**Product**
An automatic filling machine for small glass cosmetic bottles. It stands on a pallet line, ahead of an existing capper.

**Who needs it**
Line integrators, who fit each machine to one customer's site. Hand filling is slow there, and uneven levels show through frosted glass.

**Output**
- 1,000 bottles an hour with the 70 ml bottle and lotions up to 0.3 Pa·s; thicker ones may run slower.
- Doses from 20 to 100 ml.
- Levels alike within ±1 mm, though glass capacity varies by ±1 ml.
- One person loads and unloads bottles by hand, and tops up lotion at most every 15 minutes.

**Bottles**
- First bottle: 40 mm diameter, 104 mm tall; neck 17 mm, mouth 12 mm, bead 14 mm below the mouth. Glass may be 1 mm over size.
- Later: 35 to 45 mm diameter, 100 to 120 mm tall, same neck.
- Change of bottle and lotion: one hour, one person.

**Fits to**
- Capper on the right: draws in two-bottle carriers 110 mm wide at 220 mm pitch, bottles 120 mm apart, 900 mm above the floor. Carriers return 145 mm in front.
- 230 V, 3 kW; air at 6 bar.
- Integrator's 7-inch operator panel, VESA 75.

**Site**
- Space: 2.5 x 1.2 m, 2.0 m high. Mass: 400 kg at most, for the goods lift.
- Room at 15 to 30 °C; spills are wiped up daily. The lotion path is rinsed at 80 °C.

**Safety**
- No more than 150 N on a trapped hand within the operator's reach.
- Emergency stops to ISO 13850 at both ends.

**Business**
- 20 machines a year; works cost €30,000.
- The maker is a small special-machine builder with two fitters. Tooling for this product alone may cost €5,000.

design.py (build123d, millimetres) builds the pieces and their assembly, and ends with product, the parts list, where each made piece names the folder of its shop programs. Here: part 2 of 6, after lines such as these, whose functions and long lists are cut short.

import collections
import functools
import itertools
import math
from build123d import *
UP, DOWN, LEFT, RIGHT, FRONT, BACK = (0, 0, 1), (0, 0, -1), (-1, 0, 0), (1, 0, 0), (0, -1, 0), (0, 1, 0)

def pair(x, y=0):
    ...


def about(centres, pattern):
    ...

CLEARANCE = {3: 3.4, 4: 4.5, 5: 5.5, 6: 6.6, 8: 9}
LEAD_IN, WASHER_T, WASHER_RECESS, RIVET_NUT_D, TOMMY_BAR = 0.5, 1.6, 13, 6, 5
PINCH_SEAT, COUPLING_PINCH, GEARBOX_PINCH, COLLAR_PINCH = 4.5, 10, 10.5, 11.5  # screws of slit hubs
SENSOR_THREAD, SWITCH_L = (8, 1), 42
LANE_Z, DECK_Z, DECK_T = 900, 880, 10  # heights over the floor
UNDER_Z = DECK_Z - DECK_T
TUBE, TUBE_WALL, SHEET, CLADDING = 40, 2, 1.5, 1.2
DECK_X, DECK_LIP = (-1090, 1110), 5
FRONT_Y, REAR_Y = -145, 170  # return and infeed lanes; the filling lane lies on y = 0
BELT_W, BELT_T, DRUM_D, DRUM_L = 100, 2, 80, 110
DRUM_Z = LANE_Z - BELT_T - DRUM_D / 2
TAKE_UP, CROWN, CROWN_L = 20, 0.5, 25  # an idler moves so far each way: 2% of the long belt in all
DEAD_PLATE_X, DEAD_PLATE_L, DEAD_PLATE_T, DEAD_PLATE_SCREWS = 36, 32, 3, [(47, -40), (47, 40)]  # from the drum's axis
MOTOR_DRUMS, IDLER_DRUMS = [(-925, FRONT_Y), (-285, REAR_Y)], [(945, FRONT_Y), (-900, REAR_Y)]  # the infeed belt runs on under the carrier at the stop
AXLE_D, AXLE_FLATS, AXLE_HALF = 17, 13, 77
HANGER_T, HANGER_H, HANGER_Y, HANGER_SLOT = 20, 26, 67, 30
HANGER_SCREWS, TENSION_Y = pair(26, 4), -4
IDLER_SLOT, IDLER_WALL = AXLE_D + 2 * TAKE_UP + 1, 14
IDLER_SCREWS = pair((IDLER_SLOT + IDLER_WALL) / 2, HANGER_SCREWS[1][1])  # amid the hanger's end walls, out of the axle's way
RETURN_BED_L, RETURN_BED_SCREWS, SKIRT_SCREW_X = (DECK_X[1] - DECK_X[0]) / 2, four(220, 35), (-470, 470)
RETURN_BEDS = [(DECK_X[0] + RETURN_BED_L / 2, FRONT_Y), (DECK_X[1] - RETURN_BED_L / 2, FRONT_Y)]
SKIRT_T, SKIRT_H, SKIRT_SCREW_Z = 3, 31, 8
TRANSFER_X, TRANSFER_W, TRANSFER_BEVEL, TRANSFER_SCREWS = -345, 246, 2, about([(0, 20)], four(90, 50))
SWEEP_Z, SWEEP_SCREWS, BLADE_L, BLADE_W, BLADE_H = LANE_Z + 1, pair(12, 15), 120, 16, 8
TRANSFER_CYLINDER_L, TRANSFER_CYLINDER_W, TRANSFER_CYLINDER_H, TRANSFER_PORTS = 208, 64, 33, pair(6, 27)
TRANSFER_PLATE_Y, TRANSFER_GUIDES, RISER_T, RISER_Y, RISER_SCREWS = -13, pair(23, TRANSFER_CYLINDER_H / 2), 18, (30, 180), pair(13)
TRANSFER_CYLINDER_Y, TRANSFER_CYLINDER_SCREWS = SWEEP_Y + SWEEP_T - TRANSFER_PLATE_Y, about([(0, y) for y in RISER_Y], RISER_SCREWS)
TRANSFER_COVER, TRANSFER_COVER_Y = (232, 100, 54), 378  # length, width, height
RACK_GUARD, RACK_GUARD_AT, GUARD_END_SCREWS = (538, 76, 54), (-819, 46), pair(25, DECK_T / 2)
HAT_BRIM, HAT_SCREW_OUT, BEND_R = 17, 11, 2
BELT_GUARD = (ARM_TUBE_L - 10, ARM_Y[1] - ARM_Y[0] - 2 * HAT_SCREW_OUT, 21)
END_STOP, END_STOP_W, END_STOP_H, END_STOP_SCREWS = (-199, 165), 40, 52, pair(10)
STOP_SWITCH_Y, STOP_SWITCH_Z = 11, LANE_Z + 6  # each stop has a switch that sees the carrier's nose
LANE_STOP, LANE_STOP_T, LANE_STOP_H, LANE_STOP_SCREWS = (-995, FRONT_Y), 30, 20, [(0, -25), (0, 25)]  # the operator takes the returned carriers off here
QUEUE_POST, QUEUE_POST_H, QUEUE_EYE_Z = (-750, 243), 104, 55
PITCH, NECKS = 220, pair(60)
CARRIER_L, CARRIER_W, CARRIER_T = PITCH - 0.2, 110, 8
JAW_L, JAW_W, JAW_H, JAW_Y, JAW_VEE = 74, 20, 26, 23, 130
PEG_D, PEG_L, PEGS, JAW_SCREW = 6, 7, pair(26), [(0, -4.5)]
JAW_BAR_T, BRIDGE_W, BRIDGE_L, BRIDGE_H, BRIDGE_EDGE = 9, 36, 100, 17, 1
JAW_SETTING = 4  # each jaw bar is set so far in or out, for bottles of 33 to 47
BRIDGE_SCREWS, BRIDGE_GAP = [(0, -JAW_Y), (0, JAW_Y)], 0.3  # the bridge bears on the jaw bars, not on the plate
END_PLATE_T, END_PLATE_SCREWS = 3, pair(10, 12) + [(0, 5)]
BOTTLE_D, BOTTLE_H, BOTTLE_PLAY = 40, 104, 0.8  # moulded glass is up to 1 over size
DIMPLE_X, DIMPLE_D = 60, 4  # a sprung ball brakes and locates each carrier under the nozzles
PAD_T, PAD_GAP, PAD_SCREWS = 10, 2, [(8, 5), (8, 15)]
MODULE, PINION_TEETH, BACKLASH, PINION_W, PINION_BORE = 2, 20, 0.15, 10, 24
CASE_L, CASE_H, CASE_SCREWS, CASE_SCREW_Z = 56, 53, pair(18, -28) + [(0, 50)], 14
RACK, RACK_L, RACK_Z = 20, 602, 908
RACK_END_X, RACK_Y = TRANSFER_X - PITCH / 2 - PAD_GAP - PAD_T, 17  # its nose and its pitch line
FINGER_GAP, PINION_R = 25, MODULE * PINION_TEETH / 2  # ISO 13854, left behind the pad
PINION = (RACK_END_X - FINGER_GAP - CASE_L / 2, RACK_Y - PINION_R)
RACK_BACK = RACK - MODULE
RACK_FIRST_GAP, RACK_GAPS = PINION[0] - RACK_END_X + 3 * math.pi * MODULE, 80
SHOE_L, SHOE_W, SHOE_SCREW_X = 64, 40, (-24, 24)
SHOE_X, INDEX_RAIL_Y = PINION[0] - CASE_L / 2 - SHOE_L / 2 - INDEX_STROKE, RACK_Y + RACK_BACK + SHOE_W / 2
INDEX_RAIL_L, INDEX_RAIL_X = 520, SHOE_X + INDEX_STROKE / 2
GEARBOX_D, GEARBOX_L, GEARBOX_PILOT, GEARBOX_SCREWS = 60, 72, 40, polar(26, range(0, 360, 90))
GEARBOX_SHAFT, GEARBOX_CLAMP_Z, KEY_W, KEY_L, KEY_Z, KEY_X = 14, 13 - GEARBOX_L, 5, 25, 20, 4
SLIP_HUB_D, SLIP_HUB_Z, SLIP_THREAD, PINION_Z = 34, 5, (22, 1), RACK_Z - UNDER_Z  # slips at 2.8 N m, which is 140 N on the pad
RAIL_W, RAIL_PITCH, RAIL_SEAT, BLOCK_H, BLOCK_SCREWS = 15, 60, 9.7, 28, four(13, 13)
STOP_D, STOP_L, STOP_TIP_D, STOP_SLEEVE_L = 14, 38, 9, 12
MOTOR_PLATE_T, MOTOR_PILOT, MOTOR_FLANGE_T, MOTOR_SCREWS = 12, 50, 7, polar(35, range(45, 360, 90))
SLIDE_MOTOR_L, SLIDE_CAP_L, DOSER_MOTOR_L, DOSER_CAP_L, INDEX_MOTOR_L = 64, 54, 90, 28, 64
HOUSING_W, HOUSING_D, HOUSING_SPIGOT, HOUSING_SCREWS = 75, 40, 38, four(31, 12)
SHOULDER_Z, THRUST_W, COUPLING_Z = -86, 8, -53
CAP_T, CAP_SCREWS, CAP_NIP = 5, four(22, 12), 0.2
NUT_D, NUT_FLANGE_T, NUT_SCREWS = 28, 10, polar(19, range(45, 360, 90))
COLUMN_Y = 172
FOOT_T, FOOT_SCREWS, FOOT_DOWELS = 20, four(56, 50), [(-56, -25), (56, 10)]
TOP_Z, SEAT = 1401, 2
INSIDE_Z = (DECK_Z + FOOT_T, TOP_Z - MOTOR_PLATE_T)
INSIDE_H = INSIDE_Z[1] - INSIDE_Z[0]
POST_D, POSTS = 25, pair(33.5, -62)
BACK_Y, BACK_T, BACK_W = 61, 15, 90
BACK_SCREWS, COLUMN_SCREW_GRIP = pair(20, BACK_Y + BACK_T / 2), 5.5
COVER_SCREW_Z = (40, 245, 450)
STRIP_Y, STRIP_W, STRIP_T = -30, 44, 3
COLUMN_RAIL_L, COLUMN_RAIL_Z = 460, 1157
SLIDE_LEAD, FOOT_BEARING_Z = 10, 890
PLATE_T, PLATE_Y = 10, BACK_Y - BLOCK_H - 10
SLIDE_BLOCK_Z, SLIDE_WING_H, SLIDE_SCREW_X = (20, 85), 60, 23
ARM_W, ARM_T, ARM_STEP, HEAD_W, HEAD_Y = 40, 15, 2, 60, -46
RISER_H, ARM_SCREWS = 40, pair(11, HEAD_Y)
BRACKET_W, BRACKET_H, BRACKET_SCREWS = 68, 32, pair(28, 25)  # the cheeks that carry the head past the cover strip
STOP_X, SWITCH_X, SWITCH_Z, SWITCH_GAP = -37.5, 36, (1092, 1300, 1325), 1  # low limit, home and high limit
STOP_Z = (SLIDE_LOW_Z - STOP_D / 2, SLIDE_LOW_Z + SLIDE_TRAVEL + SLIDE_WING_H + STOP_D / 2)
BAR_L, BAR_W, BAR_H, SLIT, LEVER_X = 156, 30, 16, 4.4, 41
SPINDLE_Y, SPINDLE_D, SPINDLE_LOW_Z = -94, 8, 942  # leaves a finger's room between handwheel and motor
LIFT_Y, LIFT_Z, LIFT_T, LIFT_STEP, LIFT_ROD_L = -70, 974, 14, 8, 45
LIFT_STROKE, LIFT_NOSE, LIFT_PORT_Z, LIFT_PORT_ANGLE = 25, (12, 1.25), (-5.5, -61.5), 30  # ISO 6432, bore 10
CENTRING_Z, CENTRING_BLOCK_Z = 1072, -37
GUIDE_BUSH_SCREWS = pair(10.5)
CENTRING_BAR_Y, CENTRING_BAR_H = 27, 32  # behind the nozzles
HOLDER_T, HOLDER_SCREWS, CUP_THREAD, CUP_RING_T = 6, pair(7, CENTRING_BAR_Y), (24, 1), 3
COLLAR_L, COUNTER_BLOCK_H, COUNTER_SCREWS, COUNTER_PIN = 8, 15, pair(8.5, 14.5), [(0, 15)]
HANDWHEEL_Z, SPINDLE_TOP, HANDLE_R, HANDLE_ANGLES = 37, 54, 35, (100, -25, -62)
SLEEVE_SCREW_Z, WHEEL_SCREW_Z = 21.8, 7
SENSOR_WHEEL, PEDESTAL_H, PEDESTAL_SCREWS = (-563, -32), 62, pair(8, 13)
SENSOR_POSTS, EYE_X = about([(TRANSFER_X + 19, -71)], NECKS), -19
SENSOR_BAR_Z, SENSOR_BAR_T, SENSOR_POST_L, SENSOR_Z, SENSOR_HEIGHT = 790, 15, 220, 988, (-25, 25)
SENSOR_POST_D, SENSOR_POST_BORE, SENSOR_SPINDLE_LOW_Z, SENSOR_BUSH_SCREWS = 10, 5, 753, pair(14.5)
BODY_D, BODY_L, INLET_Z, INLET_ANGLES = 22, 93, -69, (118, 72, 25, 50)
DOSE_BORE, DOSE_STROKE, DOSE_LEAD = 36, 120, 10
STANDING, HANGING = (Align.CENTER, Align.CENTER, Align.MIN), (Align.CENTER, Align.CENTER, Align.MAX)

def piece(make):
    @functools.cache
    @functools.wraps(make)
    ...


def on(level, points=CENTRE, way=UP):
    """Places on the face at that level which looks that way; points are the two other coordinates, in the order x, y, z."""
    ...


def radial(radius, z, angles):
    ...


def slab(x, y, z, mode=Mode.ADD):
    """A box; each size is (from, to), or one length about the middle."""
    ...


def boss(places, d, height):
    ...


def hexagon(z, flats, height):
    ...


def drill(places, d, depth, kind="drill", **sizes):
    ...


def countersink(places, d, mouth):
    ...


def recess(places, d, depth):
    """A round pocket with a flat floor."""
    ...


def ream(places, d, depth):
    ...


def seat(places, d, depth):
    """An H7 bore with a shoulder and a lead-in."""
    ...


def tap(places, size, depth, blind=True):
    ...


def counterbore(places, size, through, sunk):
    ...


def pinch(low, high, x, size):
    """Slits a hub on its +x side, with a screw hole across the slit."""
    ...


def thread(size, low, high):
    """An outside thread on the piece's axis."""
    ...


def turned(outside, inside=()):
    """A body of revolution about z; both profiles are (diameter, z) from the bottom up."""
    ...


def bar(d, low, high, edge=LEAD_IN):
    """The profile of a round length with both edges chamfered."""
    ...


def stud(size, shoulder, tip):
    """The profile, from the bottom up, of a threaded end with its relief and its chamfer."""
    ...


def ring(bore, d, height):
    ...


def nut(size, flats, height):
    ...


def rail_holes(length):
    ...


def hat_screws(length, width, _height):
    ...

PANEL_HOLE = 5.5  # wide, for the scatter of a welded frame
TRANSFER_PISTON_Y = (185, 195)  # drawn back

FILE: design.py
@piece
def make_transfer_cylinder():
    axis, front = [(0, TRANSFER_CYLINDER_H / 2)], TRANSFER_PISTON_Y[0] - REAR_Y
    with BuildPart() as body:
        slab(TRANSFER_CYLINDER_W, (0, TRANSFER_CYLINDER_L), (0, TRANSFER_CYLINDER_H))
        chamfer(body.edges().filter_by(Axis.Y), 2)
        drill(on(0, TRANSFER_GUIDES, FRONT), 10.1, 205)
        drill(on(0, axis, FRONT), 8.1, front)
        drill(on(front, axis, FRONT), 16, TRANSFER_PISTON_Y[1] - front)
        counterbore(on(TRANSFER_CYLINDER_H, TRANSFER_CYLINDER_SCREWS), 4, TRANSFER_CYLINDER_H, 9)
        tap(on(TRANSFER_CYLINDER_L, TRANSFER_PORTS, BACK), 5, 5)
    return body.part


@piece
def make_transfer_rods():
    axis, (piston, end) = [(0, TRANSFER_CYLINDER_H / 2)], TRANSFER_PISTON_Y
    with BuildPart() as rods:
        slab(TRANSFER_CYLINDER_W - 2, (TRANSFER_PLATE_Y, -5), (4, TRANSFER_CYLINDER_H - 4))
        boss(on(-5, TRANSFER_GUIDES, BACK), 10, 208)
        boss(on(-5, axis, BACK), 8, piston + 5)
        boss(on(piston, axis, BACK), 15.9, end - piston)
        tap(on(TRANSFER_PLATE_Y, about([(0, SWEEP_Z - DECK_Z - RISER_T)], SWEEP_SCREWS), FRONT), 5, 8, blind=False)
    return rods.part


@piece
def make_cylinder_riser():
    with BuildPart() as riser:
        slab(TRANSFER_CYLINDER_W, 25, (0, RISER_T))
        drill(on(RISER_T, RISER_SCREWS), CLEARANCE[4], RISER_T)
    return riser.part


def hat(length, width, height):
    """A folded cover along x, with a brim at each side."""
    with BuildPart() as cover:
        with BuildSketch(Plane.YZ) as section:
            Rectangle(width + 2 * HAT_BRIM, SHEET, align=(Align.CENTER, Align.MIN))
            Rectangle(width, height, align=(Align.CENTER, Align.MIN))
            Rectangle(width - 2 * SHEET, height - SHEET, align=(Align.CENTER, Align.MIN), mode=Mode.SUBTRACT)
            for levels, radius in (((0, height), BEND_R + SHEET), ((SHEET, height - SHEET), BEND_R)):
                fillet([v for v in section.vertices() if round(v.Y, 3) in levels and round(width / 2 - abs(v.X), 3) in (0, SHEET)], radius)
        extrude(amount=length / 2, both=True)
        drill(on(SHEET, hat_screws(length, width, height)), PANEL_HOLE, SHEET)
    return cover.part


@piece
def make_transfer_cover():
    return hat(*TRANSFER_COVER)


@piece
def make_rack_guard():
    return hat(*RACK_GUARD)


@piece
def make_guard_end():
    _, width, height = RACK_GUARD
    with BuildPart() as end:
        slab(width, (0, DECK_T + height), (0, SHEET))
        fillet(end.edges().filter_by(Axis.Z), BEND_R + SHEET)
        drill(on(SHEET, GUARD_END_SCREWS), CLEARANCE[4], SHEET)
    return end.part


@piece
def make_belt_guard():
    """Hangs under the arm, round the belt's lower run and its idler."""
    return hat(*BELT_GUARD)


@piece
def make_dead_plate():
    """Shuts the nip where a belt runs down round its motor drum, whose axis is x = 0."""
    with BuildPart() as plate:
        with BuildSketch(), Locations((DEAD_PLATE_X, 0)):
            RectangleRounded(DEAD_PLATE_L, BELT_W, 7)
        extrude(amount=DEAD_PLATE_T)
        drill(on(DEAD_PLATE_T, DEAD_PLATE_SCREWS), CLEARANCE[3], DEAD_PLATE_T)
        countersink(on(DEAD_PLATE_T, DEAD_PLATE_SCREWS), CLEARANCE[3], 6.72)
    return plate.part


SKIRT_SCREWS = [(x + dx - DECK_X[0], SKIRT_SCREW_Z) for x, _ in RETURN_BEDS for dx in SKIRT_SCREW_X]


@piece
def make_lane_skirt():
    with BuildPart() as skirt:
        with BuildSketch():
            Rectangle(2 * RETURN_BED_L, SKIRT_H, align=Align.MIN)
            with Locations(*SKIRT_SCREWS):
                SlotOverall(8, CLEARANCE[4], mode=Mode.SUBTRACT)
        extrude(amount=SKIRT_T)
    return skirt.part


GUIDE_SECTION = [(-5, -5), (-1.45, -5), (-1.45, 0), (1.45, 0), (1.45, -5), (5, -5), (5, 2), (4, 3), (-4, 3), (-5, 2)]  # grips the skirt's edge


@piece
def make_green_guide():
    with BuildPart() as guide:
        with BuildSketch():
            Polygon(*GUIDE_SECTION, align=None)
        extrude(amount=2 * RETURN_BED_L)
    return guide.part


def flat_belt(k):
    span = abs(MOTOR_DRUMS[k][0] - IDLER_DRUMS[k][0])
    with BuildPart() as belt:
        with BuildSketch(Plane.XZ):
            SlotCenterToCenter(span, DRUM_D + 2 * BELT_T)
            SlotCenterToCenter(span, DRUM_D, mode=Mode.SUBTRACT)
        extrude(amount=BELT_W / 2, both=True)
    return belt.part


@piece
def make_return_belt():
    return flat_belt(0)


@piece
def make_infeed_belt():
    return flat_belt(1)


def axle_flats():
    start = HANGER_Y - HANGER_T / 2 - 0.2
    for y in ((AXLE_FLATS / 2, AXLE_D), (-AXLE_D, -AXLE_FLATS / 2)):
        for z in ((start, AXLE_HALF), (-AXLE_HALF, -start)):
            slab(2 * AXLE_D, y, z, Mode.SUBTRACT)


@piece
def make_drum_motor_stator():
    with BuildPart() as stator:
        turned([(AXLE_D, -AXLE_HALF), (AXLE_D, -44.9), (70, -44.9), (70, 44.9), (AXLE_D, 44.9), (AXLE_D, AXLE_HALF)])
        axle_flats()
    return stator.part


@piece
def make_drum_motor_shell():
    with BuildPart() as shell:
        turned(bar(DRUM_D, -DRUM_L / 2, DRUM_L / 2, 1), [(17.1, -DRUM_L / 2), (17.1, -45), (71, -45), (71, 45), (17.1, 45), (17.1, DRUM_L / 2)])
    return shell.part


@piece
def make_idler_axle():
    shoulder, fit = DRUM_L / 2 - 10, AXLE_D + 0.005  # j6
    with BuildPart() as axle:
        ends = bar(fit, -AXLE_HALF, AXLE_HALF)
        turned(ends[:2] + [(fit, -shoulder), (20, -shoulder), (20, shoulder), (fit, shoulder)] + ends[2:])
        axle_flats()
    return axle.part


@piece
def make_idler_drum():
    """Crowned, so that the belt tracks."""
    end, fit = DRUM_L / 2, 34.99
    rims = bar(DRUM_D - 2 * CROWN, -end, end, 1)
    with BuildPart() as drum:  # press seats for two 6003 bearings
        turned(rims[:2] + [(DRUM_D, CROWN_L - end), (DRUM_D, end - CROWN_L)] + rims[2:],
               [(36, -end), (fit, 0.5 - end), (fit, 10 - end), (30, 10 - end), (30, end - 10), (fit, end - 10), (fit, end - 0.5), (36, end)])
    return drum.part


@piece
def make_idler_bearing_inner():
    return ring(17, 22.8, 10)


@piece
def make_idler_bearing_outer():
    return ring(22.9, 35, 10)


def axle_hanger(slot, wall, screws):
    top = UNDER_Z - DRUM_Z
    with BuildPart() as block:
        slab(slot + 2 * wall, HANGER_T, (top - HANGER_H, top))
        with BuildSketch(Plane.XZ):
            RectangleRounded(slot, AXLE_FLATS + 0.2, 3.5)
        extrude(amount=HANGER_T, both=True, mode=Mode.SUBTRACT)
        drill(on(top, screws), CLEARANCE[6], HANGER_H)
        for s, way in ((1, RIGHT), (-1, LEFT)):
            tap(on(s * (slot / 2 + wall), [(TENSION_Y, 0)], way), 5, wall, blind=False)
    return block.part


@piece
def make_drum_hanger():
    return axle_hanger(HANGER_SLOT, 20, HANGER_SCREWS)


@piece
def make_idler_hanger():
    return axle_hanger(IDLER_SLOT, IDLER_WALL, IDLER_SCREWS)


@piece
def make_end_stop():
    half, switch = END_STOP_W / 2, [(STOP_SWITCH_Y, STOP_SWITCH_Z - DECK_Z)]
    with BuildPart() as stop:
        slab(END_STOP_W, END_STOP_W, (0, END_STOP_H))
        slab((TRANSFER_X + PITCH / 2 - END_STOP[0], 0), (-half, -4), (21, 29))
        fillet(stop.edges().sort_by_distance((-half, -4, 25))[0], 10)
        drill(on(END_STOP_H, END_STOP_SCREWS), CLEARANCE[6], END_STOP_H)
        tap(on(-half, switch, LEFT), SENSOR_THREAD, 12, blind=False)
        drill(on(half, switch, RIGHT), CLEARANCE[8], END_STOP_W - 12)
    return stop.part


@piece
def make_lane_stop():
    """Ends the return lane; z = 0 is the bed's floor."""
    with BuildPart() as stop:
        slab(LANE_STOP_T, 70, (0, LANE_STOP_H))
        drill(on(LANE_STOP_H, LANE_STOP_SCREWS), CLEARANCE[6], LANE_STOP_H)
        tap(on(-LANE_STOP_T / 2, [(0, STOP_SWITCH_Z - LANE_Z + BELT_T)], LEFT), SENSOR_THREAD, 14, blind=False)
        drill(on(LANE_STOP_T / 2, [(0, STOP_SWITCH_Z - LANE_Z + BELT_T)], RIGHT), CLEARANCE[8], LANE_STOP_T - 14)
    return stop.part


@piece
def make_queue_post():
    with BuildPart() as post:
        turned(bar(14, 0, QUEUE_POST_H))
        tap(on(0, way=DOWN), 8, 14)  # screwed from below, so that its sensor can be aimed
        tap(radial(7, QUEUE_EYE_Z, [90]), SENSOR_THREAD, 14, blind=False)
    return post.part


# Carriers

@piece
def make_carrier_plate():
    with BuildPart() as plate:
        with BuildSketch():
            RectangleRounded(CARRIER_L, CARRIER_W, 4)
        extrude(amount=CARRIER_T)
        drill(on(0, BRIDGE_SCREWS, DOWN), CLEARANCE[4], CARRIER_T)
        countersink(on(0, BRIDGE_SCREWS, DOWN), CLEARANCE[4], 9.96)  # heads lie 0.5 deep
        dimples = on(CARRIER_W / 2, [(DIMPLE_X, CARRIER_T / 2)], BACK) + on(-CARRIER_W / 2, [(-DIMPLE_X, CARRIER_T / 2)], FRONT)  # it runs either way round
        drill(dimples, 2, 3)
        countersink(dimples, 2, DIMPLE_D)
    return plate.part


@piece
def make_jaw_bar():
    with BuildPart() as jaw_bar:
        slab(2 * NECKS[1][0] + JAW_L, JAW_W, (0, JAW_BAR_T))
        slab(BRIDGE_W + 0.2, JAW_W, (JAW_BAR_T - 1, JAW_BAR_T), Mode.SUBTRACT)  # the bridge keeps it square
        ream(on(JAW_BAR_T, about(NECKS, PEGS)), PEG_D, JAW_BAR_T)
        with BuildSketch():
            SlotCenterToCenter(2 * JAW_SETTING, CLEARANCE[4], rotation=90)
        extrude(amount=JAW_BAR_T, mode=Mode.SUBTRACT)
        counterbore(on(0, about(NECKS, JAW_SCREW), DOWN), 3, JAW_BAR_T, 3.5)
    return jaw_bar.part


@piece
def make_puck_half():
    """Two of these, vee to vee, hold a bottle."""
    half = math.radians(JAW_VEE / 2)
    apex = JAW_Y - (BOTTLE_D / 2 + BOTTLE_PLAY) / math.sin(half)
    mouth = (JAW_W / 2 - apex) * math.tan(half)
    with BuildPart() as jaw:
        with BuildSketch() as outline:
            RectangleRounded(JAW_L, JAW_W, 2.5)
            Polygon((0, apex), (mouth, JAW_W / 2), (-mouth, JAW_W / 2), align=None, mode=Mode.SUBTRACT)
            fillet([v for v in outline.vertices() if abs(v.X) < mouth + 1], 8)
        extrude(amount=JAW_H)
        chamfer(jaw.edges().group_by(Axis.Z)[-1], 1)
        boss(on(0, PEGS, DOWN), PEG_D - 0.15, PEG_L)
        tap(on(0, JAW_SCREW, DOWN), 3, 8)
    return jaw.part


@piece
def make_carrier_bridge():
    """Guides both slotted jaw bars, and clamps them where they are set to the bottle."""
    with BuildPart() as bridge:
        slab(BRIDGE_W, BRIDGE_L, (BRIDGE_GAP, BRIDGE_H))
        chamfer(bridge.edges().group_by(Axis.Z)[-1], BRIDGE_EDGE)
        slab(BRIDGE_W, 2 * (JAW_Y + JAW_SETTING) + JAW_W, (0, JAW_BAR_T - 1), Mode.SUBTRACT)
        tap(on(JAW_BAR_T - 1, BRIDGE_SCREWS, DOWN), 4, 5.6)
        tap(on(-BRIDGE_L / 2, END_PLATE_SCREWS, FRONT), 3, 6)
    return bridge.part


@piece
def make_carrier_end_plate():
    with BuildPart() as plate:
        slab(BRIDGE_W, (BRIDGE_GAP, BRIDGE_H), (0, END_PLATE_T))
        fillet(plate.edges().filter_by(Axis.Z), 1)
        drill(on(END_PLATE_T, END_PLATE_SCREWS), CLEARANCE[3], END_PLATE_T)
    return plate.part


@piece
def make_bottle():
    r = BOTTLE_D / 2
    with BuildPart() as bottle:
        with BuildSketch(Plane.XZ):
            with BuildLine():
                Polyline((6, 85), (6, BOTTLE_H), (8.5, BOTTLE_H), (8.5, 96), (7.5, 95), (7.5, 92), (9, 90), (7.5, 88), (7.5, 86))
                Spline((7.5, 86), (14, 77), (r, 66), tangents=((0, -1), (0, -1)))
                Line((r, 66), (r, 3))
                RadiusArc((r, 3), (r - 3, 0), 3)
                Polyline((r - 3, 0), (0, 0), (0, 4), (r - 2, 4), (r - 2, 66))
                Spline((r - 2, 66), (12, 76), (6, 85), tangents=((0, 1), (0, 1)))
            make_face()
        revolve(axis=Axis.Z)
    return bottle.part


# Profile rails

def rail_section(length, play=0.0, mode=Mode.ADD):
    w, n, h = RAIL_W / 2 + play, 5.5 + play, RAIL_W
    side = [(w, -play), (w, 6.8), (n, 8.7), (n, 10.2), (w, 12), (w, h + play)]
    with BuildSketch(Plane.YZ) as section:
        Polygon(*side, *[(-y, z) for y, z in reversed(side)], align=None)
    extrude(section.sketch, length / 2, both=True, mode=mode)


def profile_rail(length):
    with BuildPart() as rail:
        rail_section(length)
        counterbore(on(RAIL_W, rail_holes(length)), 4, RAIL_W, RAIL_W - RAIL_SEAT)
    return rail.part


@piece
def make_column_rail():
    return profile_rail(COLUMN_RAIL_L)


@piece
def make_index_rail():
    return profile_rail(INDEX_RAIL_L)


@piece
def make_rail_block():
    with BuildPart() as block:
        slab(39.4, 34, (4.3, BLOCK_H))
        slab(61.4, 33, (4.3, 26.8))  # end caps and wipers
        rail_section(62, 0.05, Mode.SUBTRACT)
        tap(on(BLOCK_H, BLOCK_SCREWS), 4, 6, blind=False)
    return block.part


@piece
def make_stop_pin():
    shank = STOP_L - STOP_SLEEVE_L
    with BuildPart() as pin:
        turned(stud(8, 0, -10.5) + bar(STOP_D, 0, shank, 0.3) + [(STOP_TIP_D, shank), (STOP_TIP_D, STOP_L - 1), (STOP_TIP_D - 2, STOP_L)])
        drill(radial(STOP_D / 2, shank - 8, [0]), TOMMY_BAR, STOP_D)
    return pin.part


@piece
def make_stop_sleeve():
    return ring(STOP_TIP_D - 0.5, STOP_D, STOP_SLEEVE_L)


@piece
def make_sensor_nut():
    return nut(SENSOR_THREAD, 13, 4)


def barrel_sensor(length):
    """Its face lies on z = 0, its lead leaves at z = length."""
    with BuildPart() as sensor:
        turned(bar(8, 0, length))
        thread(SENSOR_THREAD, 0, length)
    return sensor.part


@piece
def make_proximity_switch():
    return barrel_sensor(SWITCH_L)


@piece
def make_photo_sensor():
    return barrel_sensor(26)


# Index pusher

@piece
def make_index_rack():
    """Its nose lies on x = 0, its pitch line on y = 0."""
    slope, half = math.tan(math.radians(20)), math.pi * MODULE / 4
    root = 1.25 * MODULE
    with BuildPart() as rack:
        with BuildSketch():
            with Locations((0, -MODULE)):
                Rectangle(RACK_L, RACK, align=(Align.MAX, Align.MIN))
            with Locations(*[(RACK_FIRST_GAP - k * math.pi * MODULE, 0) for k in range(RACK_GAPS)]):
                Polygon((-half - MODULE * slope, -MODULE), (half + MODULE * slope, -MODULE), (half - root * slope, root), (root * slope - half, root), align=None, mode=Mode.SUBTRACT)
        extrude(amount=RACK)
        tap(on(0, PAD_SCREWS, RIGHT), 4, 11)
        tap(on(RACK_BACK, [(SHOE_X - RACK_END_X + x, RACK / 2) for x in SHOE_SCREW_X], BACK), 5, 11)
    return rack.part


@piece
def make_index_pinion():
    base, tip, root = PINION_R * math.cos(math.radians(20)), PINION_R + MODULE, PINION_R - 1.25 * MODULE

    def flank(radius, side):
        roll = lambda r: math.tan(a := math.acos(min(base / r, 1))) - a
        angle = side * ((math.pi * MODULE / 2 - BACKLASH) / (2 * PINION_R) + roll(PINION_R) - roll(radius))
        return radius * math.sin(angle), radius * math.cos(angle)

    radii = [base + (tip - base) * k / 5 for k in range(6)]
    with BuildSketch() as tooth:
        with BuildLine():
            for side in (-1, 1):
                Spline(*[flank(r, side) for r in radii])
            RadiusArc(flank(tip, -1), flank(tip, 1), tip)
            Polyline(flank(base, -1), flank(root - 1, -1), flank(root - 1, 1), flank(base, 1))
        make_face()
    with BuildPart() as pinion:
        turned([(2 * tip, 0), (2 * tip, PINION_W)], [(PINION_BORE + 2 * LEAD_IN, 0), (PINION_BORE, LEAD_IN), (PINION_BORE, PINION_W)])
        with BuildSketch():
            Circle(tip + 1)
            Circle(root, mode=Mode.SUBTRACT)
            with PolarLocations(0, PINION_TEETH):
                add(tooth.sketch, mode=Mode.SUBTRACT)
        extrude(amount=PINION_W, mode=Mode.SUBTRACT)
    return pinion.part


@piece
def make_slip_hub():
    """z = 0 is the gearbox's face; the pinion is clamped on its flange."""
    seat_d, neck, top = PINION_BORE - 0.05, PINION_Z + PINION_W - 1, PINION_Z + PINION_W + 9
    with BuildPart() as hub:
        turned([(28, SLIP_HUB_Z), (28, PINION_Z - 5), (SLIP_HUB_D, PINION_Z - 5), (SLIP_HUB_D, PINION_Z), (seat_d, PINION_Z), (seat_d, neck), (SLIP_THREAD[0], neck), (SLIP_THREAD[0], top)],
               [(GEARBOX_SHAFT, SLIP_HUB_Z), (GEARBOX_SHAFT, top)])
        thread(SLIP_THREAD, neck, top)
        slab((0, KEY_X + KEY_W + 0.3), KEY_W, (0, top), Mode.SUBTRACT)  # DIN 6885 keyway
        tap(radial(14, KEY_Z, [0]), 4, 5, blind=False)
    return hub.part


@piece
def make_slip_hub_nut():
    with BuildPart() as hub_nut:  # with its lining, pressure ring and disc springs as one
        boss(on(0), SLIP_HUB_D, 4)
        hexagon(4, 27, 5)
        tap(on(9), SLIP_THREAD, 9, blind=False)
    return hub_nut.part


@piece
def make_pinion_key():
    with BuildPart() as key:
        with BuildSketch(Plane.YZ.offset(KEY_X)):
            SlotOverall(KEY_L, KEY_W, rotation=90)
        extrude(amount=KEY_W)
    return key.part


@piece
def make_pinion_case():
    """Guards the mesh, and backs the rack against the tooth force."""
    top = RACK_Z + RACK + 0.5 - DECK_Z
    with BuildPart() as case:
        slab(CASE_L, (-38, RACK_GUARD_AT[1] + RACK_GUARD[1] / 2 - PINION[1]), (0, CASE_H))  # shuts the end of the rack guard
        fillet(case.edges().filter_by(Axis.Z), 3)
        slab(CASE_L, (PINION_R - MODULE - 0.5, PINION_R + RACK_BACK + 0.15), (0, top), Mode.SUBTRACT)
        recess(on(0, way=DOWN), 2 * (PINION_R + MODULE) + 3, top)
        drill(on(CASE_H, CASE_SCREWS), CLEARANCE[6], CASE_H)
        recess(on(CASE_H, CASE_SCREWS), WASHER_RECESS, CASE_H - CASE_SCREW_Z)
    return case.part


@piece
def make_rack_shoe():
    with BuildPart() as shoe:
        slab(SHOE_L, SHOE_W, (0, RACK))
        counterbore(on(RACK, BLOCK_SCREWS), 4, RACK, RACK - 5.5)
        counterbore(on(SHOE_W / 2, [(x, RACK / 2) for x in SHOE_SCREW_X], BACK), 5, SHOE_W, 14)
    return shoe.part


@piece
def make_pusher_pad():
    with BuildPart() as pad:
        slab((-50 - RACK_Y, 50 - RACK_Y), (LANE_Z + 1 - RACK_Z, RACK + 2), (0, PAD_T))
        fillet(pad.edges().filter_by(Axis.Z), 2)
        counterbore(on(PAD_T, PAD_SCREWS), 4, PAD_T, 5)
    return pad.part


@piece
def make_gearbox():
    """Its mounting face lies on z = 0, the motor's below."""
    with BuildPart() as case:
        turned([(GEARBOX_D, 20 - GEARBOX_L), (GEARBOX_D, -1), (GEARBOX_D - 2, 0), (GEARBOX_PILOT, 0), (GEARBOX_PILOT, 3)])
        with BuildSketch(Plane.XY.offset(-GEARBOX_L)):
            RectangleRounded(GEARBOX_D + 1, GEARBOX_D + 1, 4)
        extrude(amount=20)
        for d, depth in ((MOTOR_PILOT, 4), (42, GEARBOX_L - 20), (17.1, GEARBOX_L + 3)):
            drill(on(-GEARBOX_L, way=DOWN), d, depth)
        drill(on(-GEARBOX_D / 2 - 1, [(GEARBOX_PINCH, GEARBOX_CLAMP_Z)], FRONT), 10, 20)  # for the key
        tap(on(0, GEARBOX_SCREWS), 5, 8)
        tap(on(-GEARBOX_L, MOTOR_SCREWS, DOWN), 5, 12)
    return case.part


@piece
def make_gearbox_output():
    with BuildPart() as shaft:
        turned([(40, -34), (40, -20.1), (17, -20.1), (17, SLIP_HUB_Z), (GEARBOX_SHAFT, SLIP_HUB_Z), (GEARBOX_SHAFT, 34.5), (GEARBOX_SHAFT - 1, 35)])
        with BuildSketch(Plane.YZ.offset(KEY_X)), Locations((0, KEY_Z)):
            SlotOverall(KEY_L, KEY_W, rotation=90)
        extrude(amount=KEY_W, mode=Mode.SUBTRACT)
    return shaft.part


@piece
def make_gearbox_input():
    low = GEARBOX_CLAMP_Z - 7
    with BuildPart() as hub:
        turned([(30, low), (30, -44), (41.9, -44), (41.9, -34.5)])
        drill(on(low, way=DOWN), 14, 25)
        pinch(low, low + 14, GEARBOX_PINCH, 4)
    return hub.part


# Servo motors and the screw drive

def servo_stator(flange, width, length, pilot, screws, size, shaft, rotor):
    with BuildPart() as stator:
        with BuildSketch():
            RectangleRounded(width, width, 3)
            with Locations(*[(1.1 * x, 1.1 * y) for x, y in screws]):
                RectangleRounded(17, 17, 6, mode=Mode.SUBTRACT)  # room for the key
        extrude(amount=length)
        with BuildSketch():
            RectangleRounded(flange, flange, 4)
        extrude(amount=MOTOR_FLANGE_T)
        boss(on(0, way=DOWN), pilot, 3)
        drill(on(length), shaft + 0.1, length + 3)
        drill(on(length - 10), rotor + 1, length - 20)
        drill(on(MOTOR_FLANGE_T, screws), CLEARANCE[size], MOTOR_FLANGE_T)
    return stator.part


def servo_rotor(length, shaft, reach, rotor):
    with BuildPart() as part:
        turned([(shaft - 1, -reach), (shaft, 0.5 - reach), (shaft, 10.1), (rotor, 10.1), (rotor, length - 10.1), (shaft, length - 10.1), (shaft, length + 15)])
    return part.part


def servo_cap(width, length):
    """The rear of a motor, with the sockets for power and encoder."""
    with BuildPart() as cap:
        slab(width, width, (0, length))
        chamfer(cap.edges().filter_by(Axis.Z), 7)
        chamfer(cap.edges().group_by(Axis.Z)[-1], 1.5)
        drill(on(0, way=DOWN), 21, 17)
        boss(on(length, MOTOR_SOCKETS), 13, SOCKET_H)
    return cap.part


MOTOR_SOCKETS, SOCKET_H = pair(10), 5


@piece
def make_slide_motor_stator():
    return servo_stator(60, 56, SLIDE_MOTOR_L, MOTOR_PILOT, MOTOR_SCREWS, 5, 14, 28)


@piece
def make_slide_motor_rotor():
    return servo_rotor(SLIDE_MOTOR_L, 14, 30, 28)


@piece
def make_slide_brake_and_encoder():
    return servo_cap(48, SLIDE_CAP_L)


@piece
def make_doser_motor_stator():
    return servo_stator(60, 56, DOSER_MOTOR_L, MOTOR_PILOT, MOTOR_SCREWS, 5, 14, 28)


@piece
def make_doser_motor_rotor():
    return servo_rotor(DOSER_MOTOR_L, 14, 30, 28)


@piece
def make_doser_encoder():
    return servo_cap(48, DOSER_CAP_L)


@piece
def make_index_motor_stator():
    return servo_stator(60, 56, INDEX_MOTOR_L, MOTOR_PILOT, MOTOR_SCREWS, 5, 14, 28)


@piece
def make_index_motor_rotor():
    return servo_rotor(INDEX_MOTOR_L, 14, 30, 28)


@piece
def make_index_encoder():
    return servo_cap(48, DOSER_CAP_L)


def motor_seat():
    """The holes of a motor plate that lies under z = 0."""
    seat(on(0), MOTOR_PILOT, 3.5)
    drill(on(-3.5), HOUSING_SPIGOT, MOTOR_PLATE_T - 3.5, "seat")
    countersink(on(-MOTOR_PLATE_T, way=DOWN), HOUSING_SPIGOT, HOUSING_SPIGOT + 2 * LEAD_IN)
    tap(on(0, MOTOR_SCREWS), 5, MOTOR_PLATE_T, blind=False)
    counterbore(on(0, HOUSING_SCREWS), 5, MOTOR_PLATE_T, 6)


@piece
def make_bearing_housing():
    low, top = SHOULDER_Z + CAP_NIP, 3 - MOTOR_PLATE_T
    with BuildPart() as housing:
        slab(HOUSING_W, HOUSING_D, (low, -MOTOR_PLATE_T))
        boss(on(-MOTOR_PLATE_T), HOUSING_SPIGOT - 0.04, 3)
        recess(on(top), 33, top - SHOULDER_Z - 2 * THRUST_W - 3)
        seat(on(low, way=DOWN), 28, 2 * THRUST_W - CAP_NIP)  # two 7001 bearings, back to back
        recess(on(SHOULDER_Z + 2 * THRUST_W, way=DOWN), 24, 3)
        with BuildSketch(Plane.XZ), Locations((0, COUPLING_Z + 17)):
            RectangleRounded(27, 40, 8)  # window for the coupling's screws
        extrude(amount=HOUSING_D, both=True, mode=Mode.SUBTRACT)
        tap(on(-MOTOR_PLATE_T, HOUSING_SCREWS), 5, 12)
        tap(on(low, CAP_SCREWS, DOWN), 4, 9)
    return housing.part


@piece
def make_bearing_cap():
    with BuildPart() as cap:
        with BuildSketch():
            RectangleRounded(60, HOUSING_D, 4)
        extrude(amount=CAP_T)
        drill(on(CAP_T), 23, CAP_T)
        drill(on(CAP_T, CAP_SCREWS), CLEARANCE[4], CAP_T)
    return cap.part


@piece
def make_fixed_bearing_inner():
    return ring(12, 17.1, THRUST_W)


@piece
def make_fixed_bearing_outer():
    return ring(17.2, 28, THRUST_W)


@piece
def make_foot_bearing_inner():
    return ring(10, 15.1, 8)


@piece
def make_foot_bearing_outer():
    return ring(15.2, 26, 8)


@piece
def make_bearing_lock_nut():
    with BuildPart() as lock_nut:
        boss(on(0), 16, 2)
        hexagon(2, 17, 8)
        tap(on(10), (12, 1), 10, blind=False)
    return lock_nut.part


@piece
def make_jaw_coupling():
    with BuildPart() as coupling:  # two hubs and their spider as one
        turned(bar(30, 0, 12) + [(28, 12), (28, 23)] + bar(30, 23, 35), [(10, 0), (10, 17), (14, 17), (14, 35)])
        for z in (0, 23):
            pinch(z, z + 12, COUPLING_PINCH, 3)
    return coupling.part


def ball_screw(length, lead, far_end):
    """Its shoulder lies on z = 0, the thread below it."""
    with BuildPart() as screw:
        turned(far_end + bar(16, -length, 0, 0.8) + [(12, 0), (12, 30), (10, 30), (10, 44.5), (9, 45)])
        thread((16, lead), -length, 0)
        thread((12, 1), 15, 30)
    return screw.part


def ball_nut(length, lead):
    """Its flange seats on z = 0."""
    with BuildPart() as part:
        turned([(NUT_D - 1.6, NUT_FLANGE_T - length), (NUT_D, NUT_FLANGE_T + 0.8 - length), (NUT_D, 0), (48, 0), (48, NUT_FLANGE_T)])
        slab(48, 40, 3 * length, Mode.INTERSECT)
        drill(on(NUT_FLANGE_T), 16, length, "tap", pitch=lead)
        drill(on(NUT_FLANGE_T, NUT_SCREWS), CLEARANCE[5], NUT_FLANGE_T)
    return part.part


@piece
def make_slide_ball_screw():
    length = TOP_Z + SHOULDER_Z - FOOT_BEARING_Z - 8
    return ball_screw(length, SLIDE_LEAD, [(9, -length - 11), (10.01, -length - 10.5), (10.01, -length)])


@piece
def make_slide_ball_nut():
    return ball_nut(57, SLIDE_LEAD)


@piece
def make_doser_ball_screw():
    return ball_screw(200, DOSE_LEAD, [])


@piece
def make_doser_ball_nut():
    return ball_nut(48, DOSE_LEAD)


# Column

def column_seats(z, way):
    """Seats for the posts, the back and the cover strip, in the face at z."""
    depth = tuple(sorted((z, z - way[2] * SEAT)))
    seat(on(z, POSTS, way), POST_D, SEAT)
    slab(200, (BACK_Y, 100), depth, Mode.SUBTRACT)
    with BuildSketch(Plane.XY.offset(depth[0])) as slot, Locations((0, STRIP_Y)):
        SlotCenterToCenter(STRIP_W, STRIP_T + 0.4)
    extrude(slot.sketch, SEAT, mode=Mode.SUBTRACT)


@piece
def make_column_foot():
    with BuildPart() as foot:
        slab(130, (-79, BACK_Y + BACK_T + 2), (0, FOOT_T))
        fillet(foot.edges().filter_by(Axis.Z), 6)
        with BuildSketch(), Locations((0, LIFT_Y - 16)):
            Circle(26)  # the lift cylinder dips in here at its lowest setting
        extrude(amount=FOOT_T, mode=Mode.SUBTRACT)
        column_seats(FOOT_T, UP)
        seat(on(FOOT_T), 26, INSIDE_Z[0] - FOOT_BEARING_Z + 0.4)  # the 6000 bearing floats here
        recess(on(FOOT_T), 21, 15)
        counterbore(on(FOOT_T, FOOT_SCREWS), 8, FOOT_T, 9)
        ream(on(0, FOOT_DOWELS, DOWN), 6, FOOT_T)
        counterbore(on(0, POSTS + BACK_SCREWS, DOWN), 6, FOOT_T - SEAT, FOOT_T - COLUMN_SCREW_GRIP)
    return foot.part


@piece
def make_dowel():
    with BuildPart() as dowel:
        turned(bar(6, 0, 20))  # m6, drawn at its nominal size
    return dowel.part


@piece
def make_column_top():
    with BuildPart() as top:
        slab(97, (SPINDLE_Y - 15, BACK_Y + BACK_T + 2), (-MOTOR_PLATE_T, 0))
        fillet(top.edges().filter_by(Axis.Z).group_by(Axis.Y)[0], 20)
        column_seats(-MOTOR_PLATE_T, DOWN)
        motor_seat()
        counterbore(on(0, POSTS + BACK_SCREWS), 6, MOTOR_PLATE_T - SEAT, MOTOR_PLATE_T - COLUMN_SCREW_GRIP)
        ream(on(0, [(0, SPINDLE_Y)]), 10, MOTOR_PLATE_T)
        tap(on(0, about([(0, SPINDLE_Y)], COUNTER_SCREWS)), 4, MOTOR_PLATE_T, blind=False)
    return top.part


@piece
def make_column_post():
    with BuildPart() as post:
        turned(bar(POST_D, -SEAT, INSIDE_H + SEAT))
        tap(on(INSIDE_H + SEAT) + on(-SEAT, way=DOWN), 6, 15)
    return post.part


@piece
def make_column_back():
    """Its rail face lies on y = 0; z = 0 is the top of the foot."""
    with BuildPart() as back:
        slab(BACK_W, (0, BACK_T), (-SEAT, INSIDE_H + SEAT))
        tap(on(0, [(0, COLUMN_RAIL_Z - INSIDE_Z[0] + z) for z, _ in rail_holes(COLUMN_RAIL_L)], FRONT), 4, 8)
        tap(on(0, [(STOP_X, z - INSIDE_Z[0]) for z in STOP_Z], FRONT), 8, BACK_T, blind=False)
        tap(on(0, [(SWITCH_X, z - INSIDE_Z[0]) for z in SWITCH_Z], FRONT), SENSOR_THREAD, BACK_T, blind=False)
        ends = about([(0, -BACK_Y)], BACK_SCREWS)
        tap(on(INSIDE_H + SEAT, ends) + on(-SEAT, ends, DOWN), 6, 15)
        sides = [(BACK_T / 2, z) for z in COVER_SCREW_Z]
        tap(on(BACK_W / 2, sides, RIGHT) + on(-BACK_W / 2, sides, LEFT), 4, 8)
    return back.part


@piece
def make_side_cover():
    with BuildPart() as cover:
        slab((POSTS[0][1] + 6 - BACK_Y, BACK_T), (0.5, INSIDE_H - 0.5), (0, SHEET))
        drill(on(SHEET, [(BACK_T / 2, z) for z in COVER_SCREW_Z]), CLEARANCE[4], SHEET)
    return cover.part


@piece
def make_cover_strip():
    with BuildPart() as strip:
        slab(STRIP_W, (-SEAT, INSIDE_H + SEAT - 0.4), (0, STRIP_T))
    return strip.part

def carriage_holes(blocks):
    """Holes of a plate that lies from y = 0 to PLATE_T, between rail blocks and an arm."""
    counterbore(on(0, about([(0, z) for z in blocks], BLOCK_SCREWS), FRONT), 4, PLATE_T, 4.5)
    counterbore(on(PLATE_T, pair(SLIDE_SCREW_X, ARM_T / 2), BACK), 5, PLATE_T, 5.5)


@piece
def make_slide_plate():
    with BuildPart() as plate:
        slab(84, (0, PLATE_T), (0, SLIDE_WING_H))  # its wings meet the stops and work the switches
        slab(ARM_W, (0, PLATE_T), (0, SLIDE_BLOCK_Z[1] + 21))
        fillet([e for e in plate.edges().filter_by(Axis.Y) if abs(e.center().X) < ARM_W], 7)
        carriage_holes(SLIDE_BLOCK_Z)
        counterbore(on(PLATE_T, BRACKET_SCREWS, BACK), 5, PLATE_T, 5.5)
    return plate.part


@piece
def make_centring_plate():
    with BuildPart() as plate:
        slab(HEAD_W, (0, PLATE_T), (CENTRING_BLOCK_Z - 20, ARM_T))
        carriage_holes([CENTRING_BLOCK_Z])
    return plate.part


def forked_arm(front, width, height):
    """A tongue that passes between the posts, and a head that the cover strip runs through."""
    side = [(ARM_W / 2, front), (ARM_W / 2, HEAD_Y - 4), (width / 2, HEAD_Y + 6), (width / 2, PLATE_Y)]
    with BuildSketch() as outline:
        Polygon(*side, *[(-x, y) for x, y in reversed(side)], align=None)
        fillet([v for v in outline.vertices() if front + 1 < v.Y < 0], 8)
        with Locations((0, STRIP_Y)):
            SlotCenterToCenter(STRIP_W - 2, 7, mode=Mode.SUBTRACT)
    extrude(outline.sketch, height)
    tap(on(PLATE_Y, pair(SLIDE_SCREW_X, ARM_T / 2), BACK), 5, 13)


@piece
def make_nut_bracket():
    with BuildPart() as bracket:
        forked_arm(HEAD_Y - 10, BRACKET_W, BRACKET_H)
        slab(ARM_W, (HEAD_Y - 10, HEAD_Y + 9), (0, RISER_H))
        recess(on(BRACKET_H), 49, BRACKET_H - ARM_T)  # for the nut's flange
        tap(on(PLATE_Y, BRACKET_SCREWS, BACK), 5, 13)
        seat(on(ARM_T), NUT_D, ARM_T)
        tap(on(0, NUT_SCREWS, DOWN), 5, ARM_T, blind=False)
        tap(on(RISER_H, ARM_SCREWS), 6, 12)
    return bracket.part


@piece
def make_nozzle_arm():
    top = ARM_T + ARM_STEP
    with BuildPart() as arm:
        slab(ARM_W, (-COLUMN_Y - BAR_W / 2, HEAD_Y + 9), (0, top))
        slab(ARM_W, (-COLUMN_Y - BAR_W / 2, -COLUMN_Y + BAR_W / 2), (ARM_T, top), Mode.SUBTRACT)  # the step squares the bar
        drill(on(ARM_T, [(0, -COLUMN_Y)]), CLEARANCE[8], ARM_T)
        ream(on(top, [(0, SPINDLE_Y)]), 14, top)
        counterbore(on(top, ARM_SCREWS), 6, top, 7)
    return arm.part


@piece
def make_spindle_sleeve():
    with BuildPart() as sleeve:
        turned([(13, -12), (14.12, -11), (14.12, 0), (17, 0), (17, 35.5), (16, 36)])
        drill(on(36), 8.5, 48)
    return sleeve.part


@piece
def make_nozzle_bar():
    """Each end is a split clamp, 22 H8."""
    with BuildPart() as clamp:
        slab(BAR_L, BAR_W, (0, BAR_H))
        seat(on(BAR_H, NECKS), BODY_D, BAR_H)
        with BuildSketch():
            for s in (-1, 1):
                SlotCenterPoint((s * 43, 0), (s * 31, 0), SLIT)
                SlotCenterPoint((s * 31, -BAR_W / 2), (s * 31, 0), SLIT)
        extrude(amount=BAR_H, mode=Mode.SUBTRACT)
        drill(on(-BAR_W / 2, pair(LEVER_X, BAR_H / 2), FRONT), CLEARANCE[5], (BAR_W - SLIT) / 2)
        tap(on(BAR_W / 2, pair(LEVER_X, BAR_H / 2), BACK), 5, (BAR_W - SLIT) / 2, blind=False)
        tap(on(BAR_H), 8, BAR_H, blind=False)
    return clamp.part


@piece
def make_clamping_lever():
    with BuildPart() as lever:
        turned([(4, -25), (5, -24.5), (5, 0), (9, 0), (9, 4), (10, 4), (10, 14), (8, 16)])
        with BuildSketch(Plane.YZ.offset(2)), Locations((0, 11)):
            RectangleRounded(7, 6, 2)
        with BuildSketch(Plane.YZ.offset(25)), Locations((0, 19)):
            RectangleRounded(5, 4, 1.5)
        loft()
        thread(5, -25, 0)
    return lever.part


@piece
def make_centring_arm():
    bar_y = CENTRING_BAR_Y - COLUMN_Y
    with BuildPart() as arm:
        forked_arm(bar_y - 5, HEAD_W, ARM_T)
        recess(on(ARM_T), NUT_D + 4, ARM_T)  # the ball nut dips through
        ream(on(ARM_T, [(0, SPINDLE_Y)]), 14, ARM_T)
        tap(on(ARM_T, about([(0, SPINDLE_Y)], GUIDE_BUSH_SCREWS)), 3, 8)
        counterbore(on(ARM_T, [(0, LIFT_Y)]), 5, ARM_T, 7)
        drill(on(ARM_T, [(0, bar_y)]), CLEARANCE[5], ARM_T)
    return arm.part


@piece
def make_guide_bush():
    with BuildPart() as bush:
        turned([(13, -14), (13.9, -13.5), (13.9, 0), (27, 0), (27, 6)])
        drill(on(6), 8.3, 20)
        drill(on(6, GUIDE_BUSH_SCREWS), CLEARANCE[3], 6)
    return bush.part


@piece
def make_centring_bar():
    with BuildPart() as centring_bar:
        slab(160, 10, (-CENTRING_BAR_H, 1))
        fillet(centring_bar.edges().filter_by(Axis.Y).group_by(Axis.Z)[-1], 12)
        slab(ARM_W + 0.2, 10, (0, 1), Mode.SUBTRACT)
        tap(on(0), 5, 12)
        tap(on(-CENTRING_BAR_H, about(NECKS, [(x, 0) for x, _ in HOLDER_SCREWS]), DOWN), 4, 8)
    return centring_bar.part


@piece
def make_cup_holder():
    with BuildPart() as holder:
        with BuildSketch() as outline:
            Circle(19)
            Rectangle(24, CENTRING_BAR_Y + 5, align=(Align.CENTER, Align.MIN))
            fillet([v for v in outline.vertices() if 5 < v.Y < 19], 7)
        extrude(amount=HOLDER_T)
        tap(on(HOLDER_T), CUP_THREAD, HOLDER_T, blind=False)
        drill(on(HOLDER_T, HOLDER_SCREWS), CLEARANCE[4], HOLDER_T)
    return holder.part


@piece
def make_neck_cup():
    """Its bore centres the bottle's neck, and its funnel comes down on the bead."""
    with BuildPart() as cup:
        turned(bar(39, -7, -CUP_RING_T) + stud(CUP_THREAD, -CUP_RING_T, HOLDER_T), [(30, -7), (17.6, -1.8), (17.6, HOLDER_T)])
    return cup.part


@piece
def make_cup_ring():
    return ring(CUP_THREAD[0] + 0.3, 35, CUP_RING_T)


@piece
def make_lift_bracket():
    """The nut of the height spindle; the posts keep it from turning."""
    with BuildPart() as bracket:
        slab(2 * POSTS[1][0] - POST_D - 0.3, (SPINDLE_Y - 10, POSTS[0][1] + 6), (0, LIFT_T))
        slab(BACK_W, (SPINDLE_Y + 7, 0), (0, LIFT_STEP), Mode.SUBTRACT)
        tap(on(LIFT_T, [(0, SPINDLE_Y)]), SPINDLE_D, LIFT_T, blind=False)
        drill(on(LIFT_T, [(0, LIFT_Y)]), LIFT_NOSE[0] + 0.2, LIFT_T - LIFT_STEP)  # ISO 6432 nose
    return bracket.part


@piece
def make_lift_cylinder():
    """The shoulder behind its nose lies on z = 0."""
    nose = LIFT_NOSE[0]
    with BuildPart() as body:
        turned([(nose, -79), (nose, -67)] + bar(15, -67, -56) + [(11.3, -56), (11.3, -11)] + bar(15, -11, 0) + [(nose, 0), (nose, 12)])
        thread(LIFT_NOSE, 0, 12)
        drill(on(12), 4.1, 28)
        drill(on(-16), 10, LIFT_STROKE + 10)
        drill(radial(nose / 2, -73, [90]), 4, nose)  # rear pivot
        tap(on(7.5, [(0, z) for z in LIFT_PORT_Z], RIGHT), 5, 4, blind=False)
    return body.part


@piece
def make_lift_piston():
    tip = 28 + LIFT_STROKE
    with BuildPart() as piston:
        turned([(9.9, -26), (9.9, -16), (4, -16), (4, tip)])
        thread(4, tip - 12, tip)
    return piston.part


@piece
def make_plain_nut():
    return nut(4, 7, 3.2)


@piece
def make_nose_nut():
    return nut(LIFT_NOSE, 19, 6)


@piece
def make_lift_rod():
    with BuildPart() as rod:
        turned(bar(10, 0, LIFT_ROD_L))
        tap(on(LIFT_ROD_L), 5, 10)
        tap(on(0, way=DOWN), 4, 10)
    return rod.part


ELBOW_OUT, ELBOW_UP = 9, 15


@piece
def make_flow_control():
    """An elbow with a throttle; its tube leaves along y."""
    with BuildPart() as elbow:
        turned([(5, -3.5), (5, 0), (8, 0), (8, 4), (9.5, 4), (9.5, 14), (4, 14), (4, 18), (6.5, 18), (6.5, 22)])
        boss(on(0, [(0, ELBOW_OUT)], BACK), 8.5, ELBOW_UP)
        drill(on(ELBOW_UP, [(0, ELBOW_OUT)], BACK), 4, 8)
        thread(5, -3.5, 0)
    return elbow.part


# Handwheel sets

def spindle(length, threaded):
    with BuildPart() as rod:
        turned(bar(SPINDLE_D, 0, length))
        thread(SPINDLE_D, 0, threaded)
    return rod.part


@piece
def make_height_spindle():
    return spindle(TOP_Z + SPINDLE_TOP - SPINDLE_LOW_Z, 80)


@piece
def make_sensor_spindle():
    return spindle(DECK_Z + PEDESTAL_H + SPINDLE_TOP - SENSOR_SPINDLE_LOW_Z, 80)


@piece
def make_spindle_bush():
    with BuildPart() as bush:
        turned([(9.4, -9), (10.04, -8.5), (10.04, 0), (15, 0), (15, 1)], [(8.08, -9), (8.08, 1)])
    return bush.part


@piece
def make_shaft_collar():
    with BuildPart() as collar:
        turned(bar(16, 0, COLLAR_L), [(8.04, 0), (8.04, COLLAR_L)])
        tap(radial(8, COLLAR_L / 2, [0]), 4, 5, blind=False)
    return collar.part


@piece
def make_counter_block():
    """Shuts in the collar that holds the spindle endwise."""
    with BuildPart() as block:
        slab(28, (-14, 21), (0, COUNTER_BLOCK_H))
        drill(on(COUNTER_BLOCK_H), 9, COUNTER_BLOCK_H)
        recess(on(0, way=DOWN), 18, COLLAR_L + 1.3)
        counterbore(on(COUNTER_BLOCK_H, COUNTER_SCREWS), 4, COUNTER_BLOCK_H, 7)
        ream(on(COUNTER_BLOCK_H, COUNTER_PIN), 5, COUNTER_BLOCK_H)
    return block.part


@piece
def make_position_counter():
    with BuildPart() as case:
        slab(27, (-20, 20), (0, 19))
        chamfer(case.edges().filter_by(Axis.X).group_by(Axis.Z)[-1].sort_by(Axis.Y)[0], 8)
        fillet([e for e in case.edges() if abs(e.center().X) > 13 and e.center().Z > 1], 2)
        with Locations(Location((0, -16, 15), (45, 0, 0))):
            Box(17, 6, 2, mode=Mode.SUBTRACT)  # window
        drill(on(19), 14.1, 19)
        boss(on(0, COUNTER_PIN, DOWN), 5, 6)
    return case.part


@piece
def make_counter_sleeve():
    with BuildPart() as sleeve:
        turned(bar(14, 0.5, 24.5), [(8.04, 0.5), (8.04, 24.5)])
        tap(radial(7, SLEEVE_SCREW_Z, [0]), 3, 4, blind=False)
    return sleeve.part


@piece
def make_handwheel():
    with BuildPart() as wheel:
        turned([(15, 3), (16, 3.5), (16, 11), (24, 11), (66, 22), (80, 22), (80, 33)], [(8.04, 3), (8.04, 18), (24, 18), (62, 26), (64, 33)])
        fillet(wheel.edges().filter_by(GeomType.CIRCLE).group_by(SortBy.RADIUS)[-1], 2.5)
        tap(radial(8, WHEEL_SCREW_Z, [0]), 4, 5, blind=False)
        tap(on(33, [(HANDLE_R, 0)]), 5, 9, blind=False)
    return wheel.part


@piece
def make_wheel_handle():
    with BuildPart() as handle:
        with BuildSketch(Plane.XZ):
            with BuildLine():
                Polyline((0, 40), (0, -7), (2.5, -7), (2.5, 0), (4.5, 0), (4.5, 4))
                Spline((4.5, 4), (3.4, 11), (6.3, 29), (0, 40), tangents=((-0.4, 1), (-1, 0)))
            make_face()
        revolve(axis=Axis.Z)
        thread(5, -7, 0)
    return handle.part


# Bottle sensors

@piece
def make_wheel_pedestal():
    with BuildPart() as pedestal:
        slab(28, (-14, 21), (0, PEDESTAL_H))
        ream(on(PEDESTAL_H), 10, PEDESTAL_H)
        tap(on(PEDESTAL_H, COUNTER_SCREWS), 4, 10)
        tap(on(0, PEDESTAL_SCREWS, DOWN), 5, 12)
    return pedestal.part


@piece
def make_sensor_bar():
    """Lifts both sensor posts; its origin is the spindle."""
    posts = about([(-SENSOR_WHEEL[0], -SENSOR_WHEEL[1])], SENSOR_POSTS)
    (end, y), half = posts[1], 11
    with BuildPart() as sensor_bar:
        with BuildSketch() as outline:
            Polygon((-half, half), (-half, y - half), (end + half, y - half), (end + half, y + half), (half, y + half), (half, half), align=None)
            fillet(outline.vertices(), 5)
        extrude(amount=SENSOR_BAR_T)
        tap(on(SENSOR_BAR_T), SPINDLE_D, SENSOR_BAR_T, blind=False)
        ream(on(SENSOR_BAR_T, posts), 10, SENSOR_BAR_T)
        tap(on(y + half, [(x, SENSOR_BAR_T / 2) for x, _ in posts], BACK), 6, 8, blind=False)
    return sensor_bar.part


@piece
def make_sensor_post():
    with BuildPart() as post:  # hollow shaft: the sensor's cable runs down it
        turned(bar(SENSOR_POST_D, 0, SENSOR_POST_L))
        Cylinder(SENSOR_POST_BORE / 2, SENSOR_POST_L, align=STANDING, mode=Mode.SUBTRACT)
    return post.part


@piece
def make_sensor_ball_bush():
    with BuildPart() as bush:
        turned([(40, 0), (40, 6), (19, 6), (19, 29)], [(10.06, 0), (10.06, 29)])
        slab(40, 25, 60, Mode.INTERSECT)
        drill(on(6, SENSOR_BUSH_SCREWS), CLEARANCE[4], 6)
    return bush.part
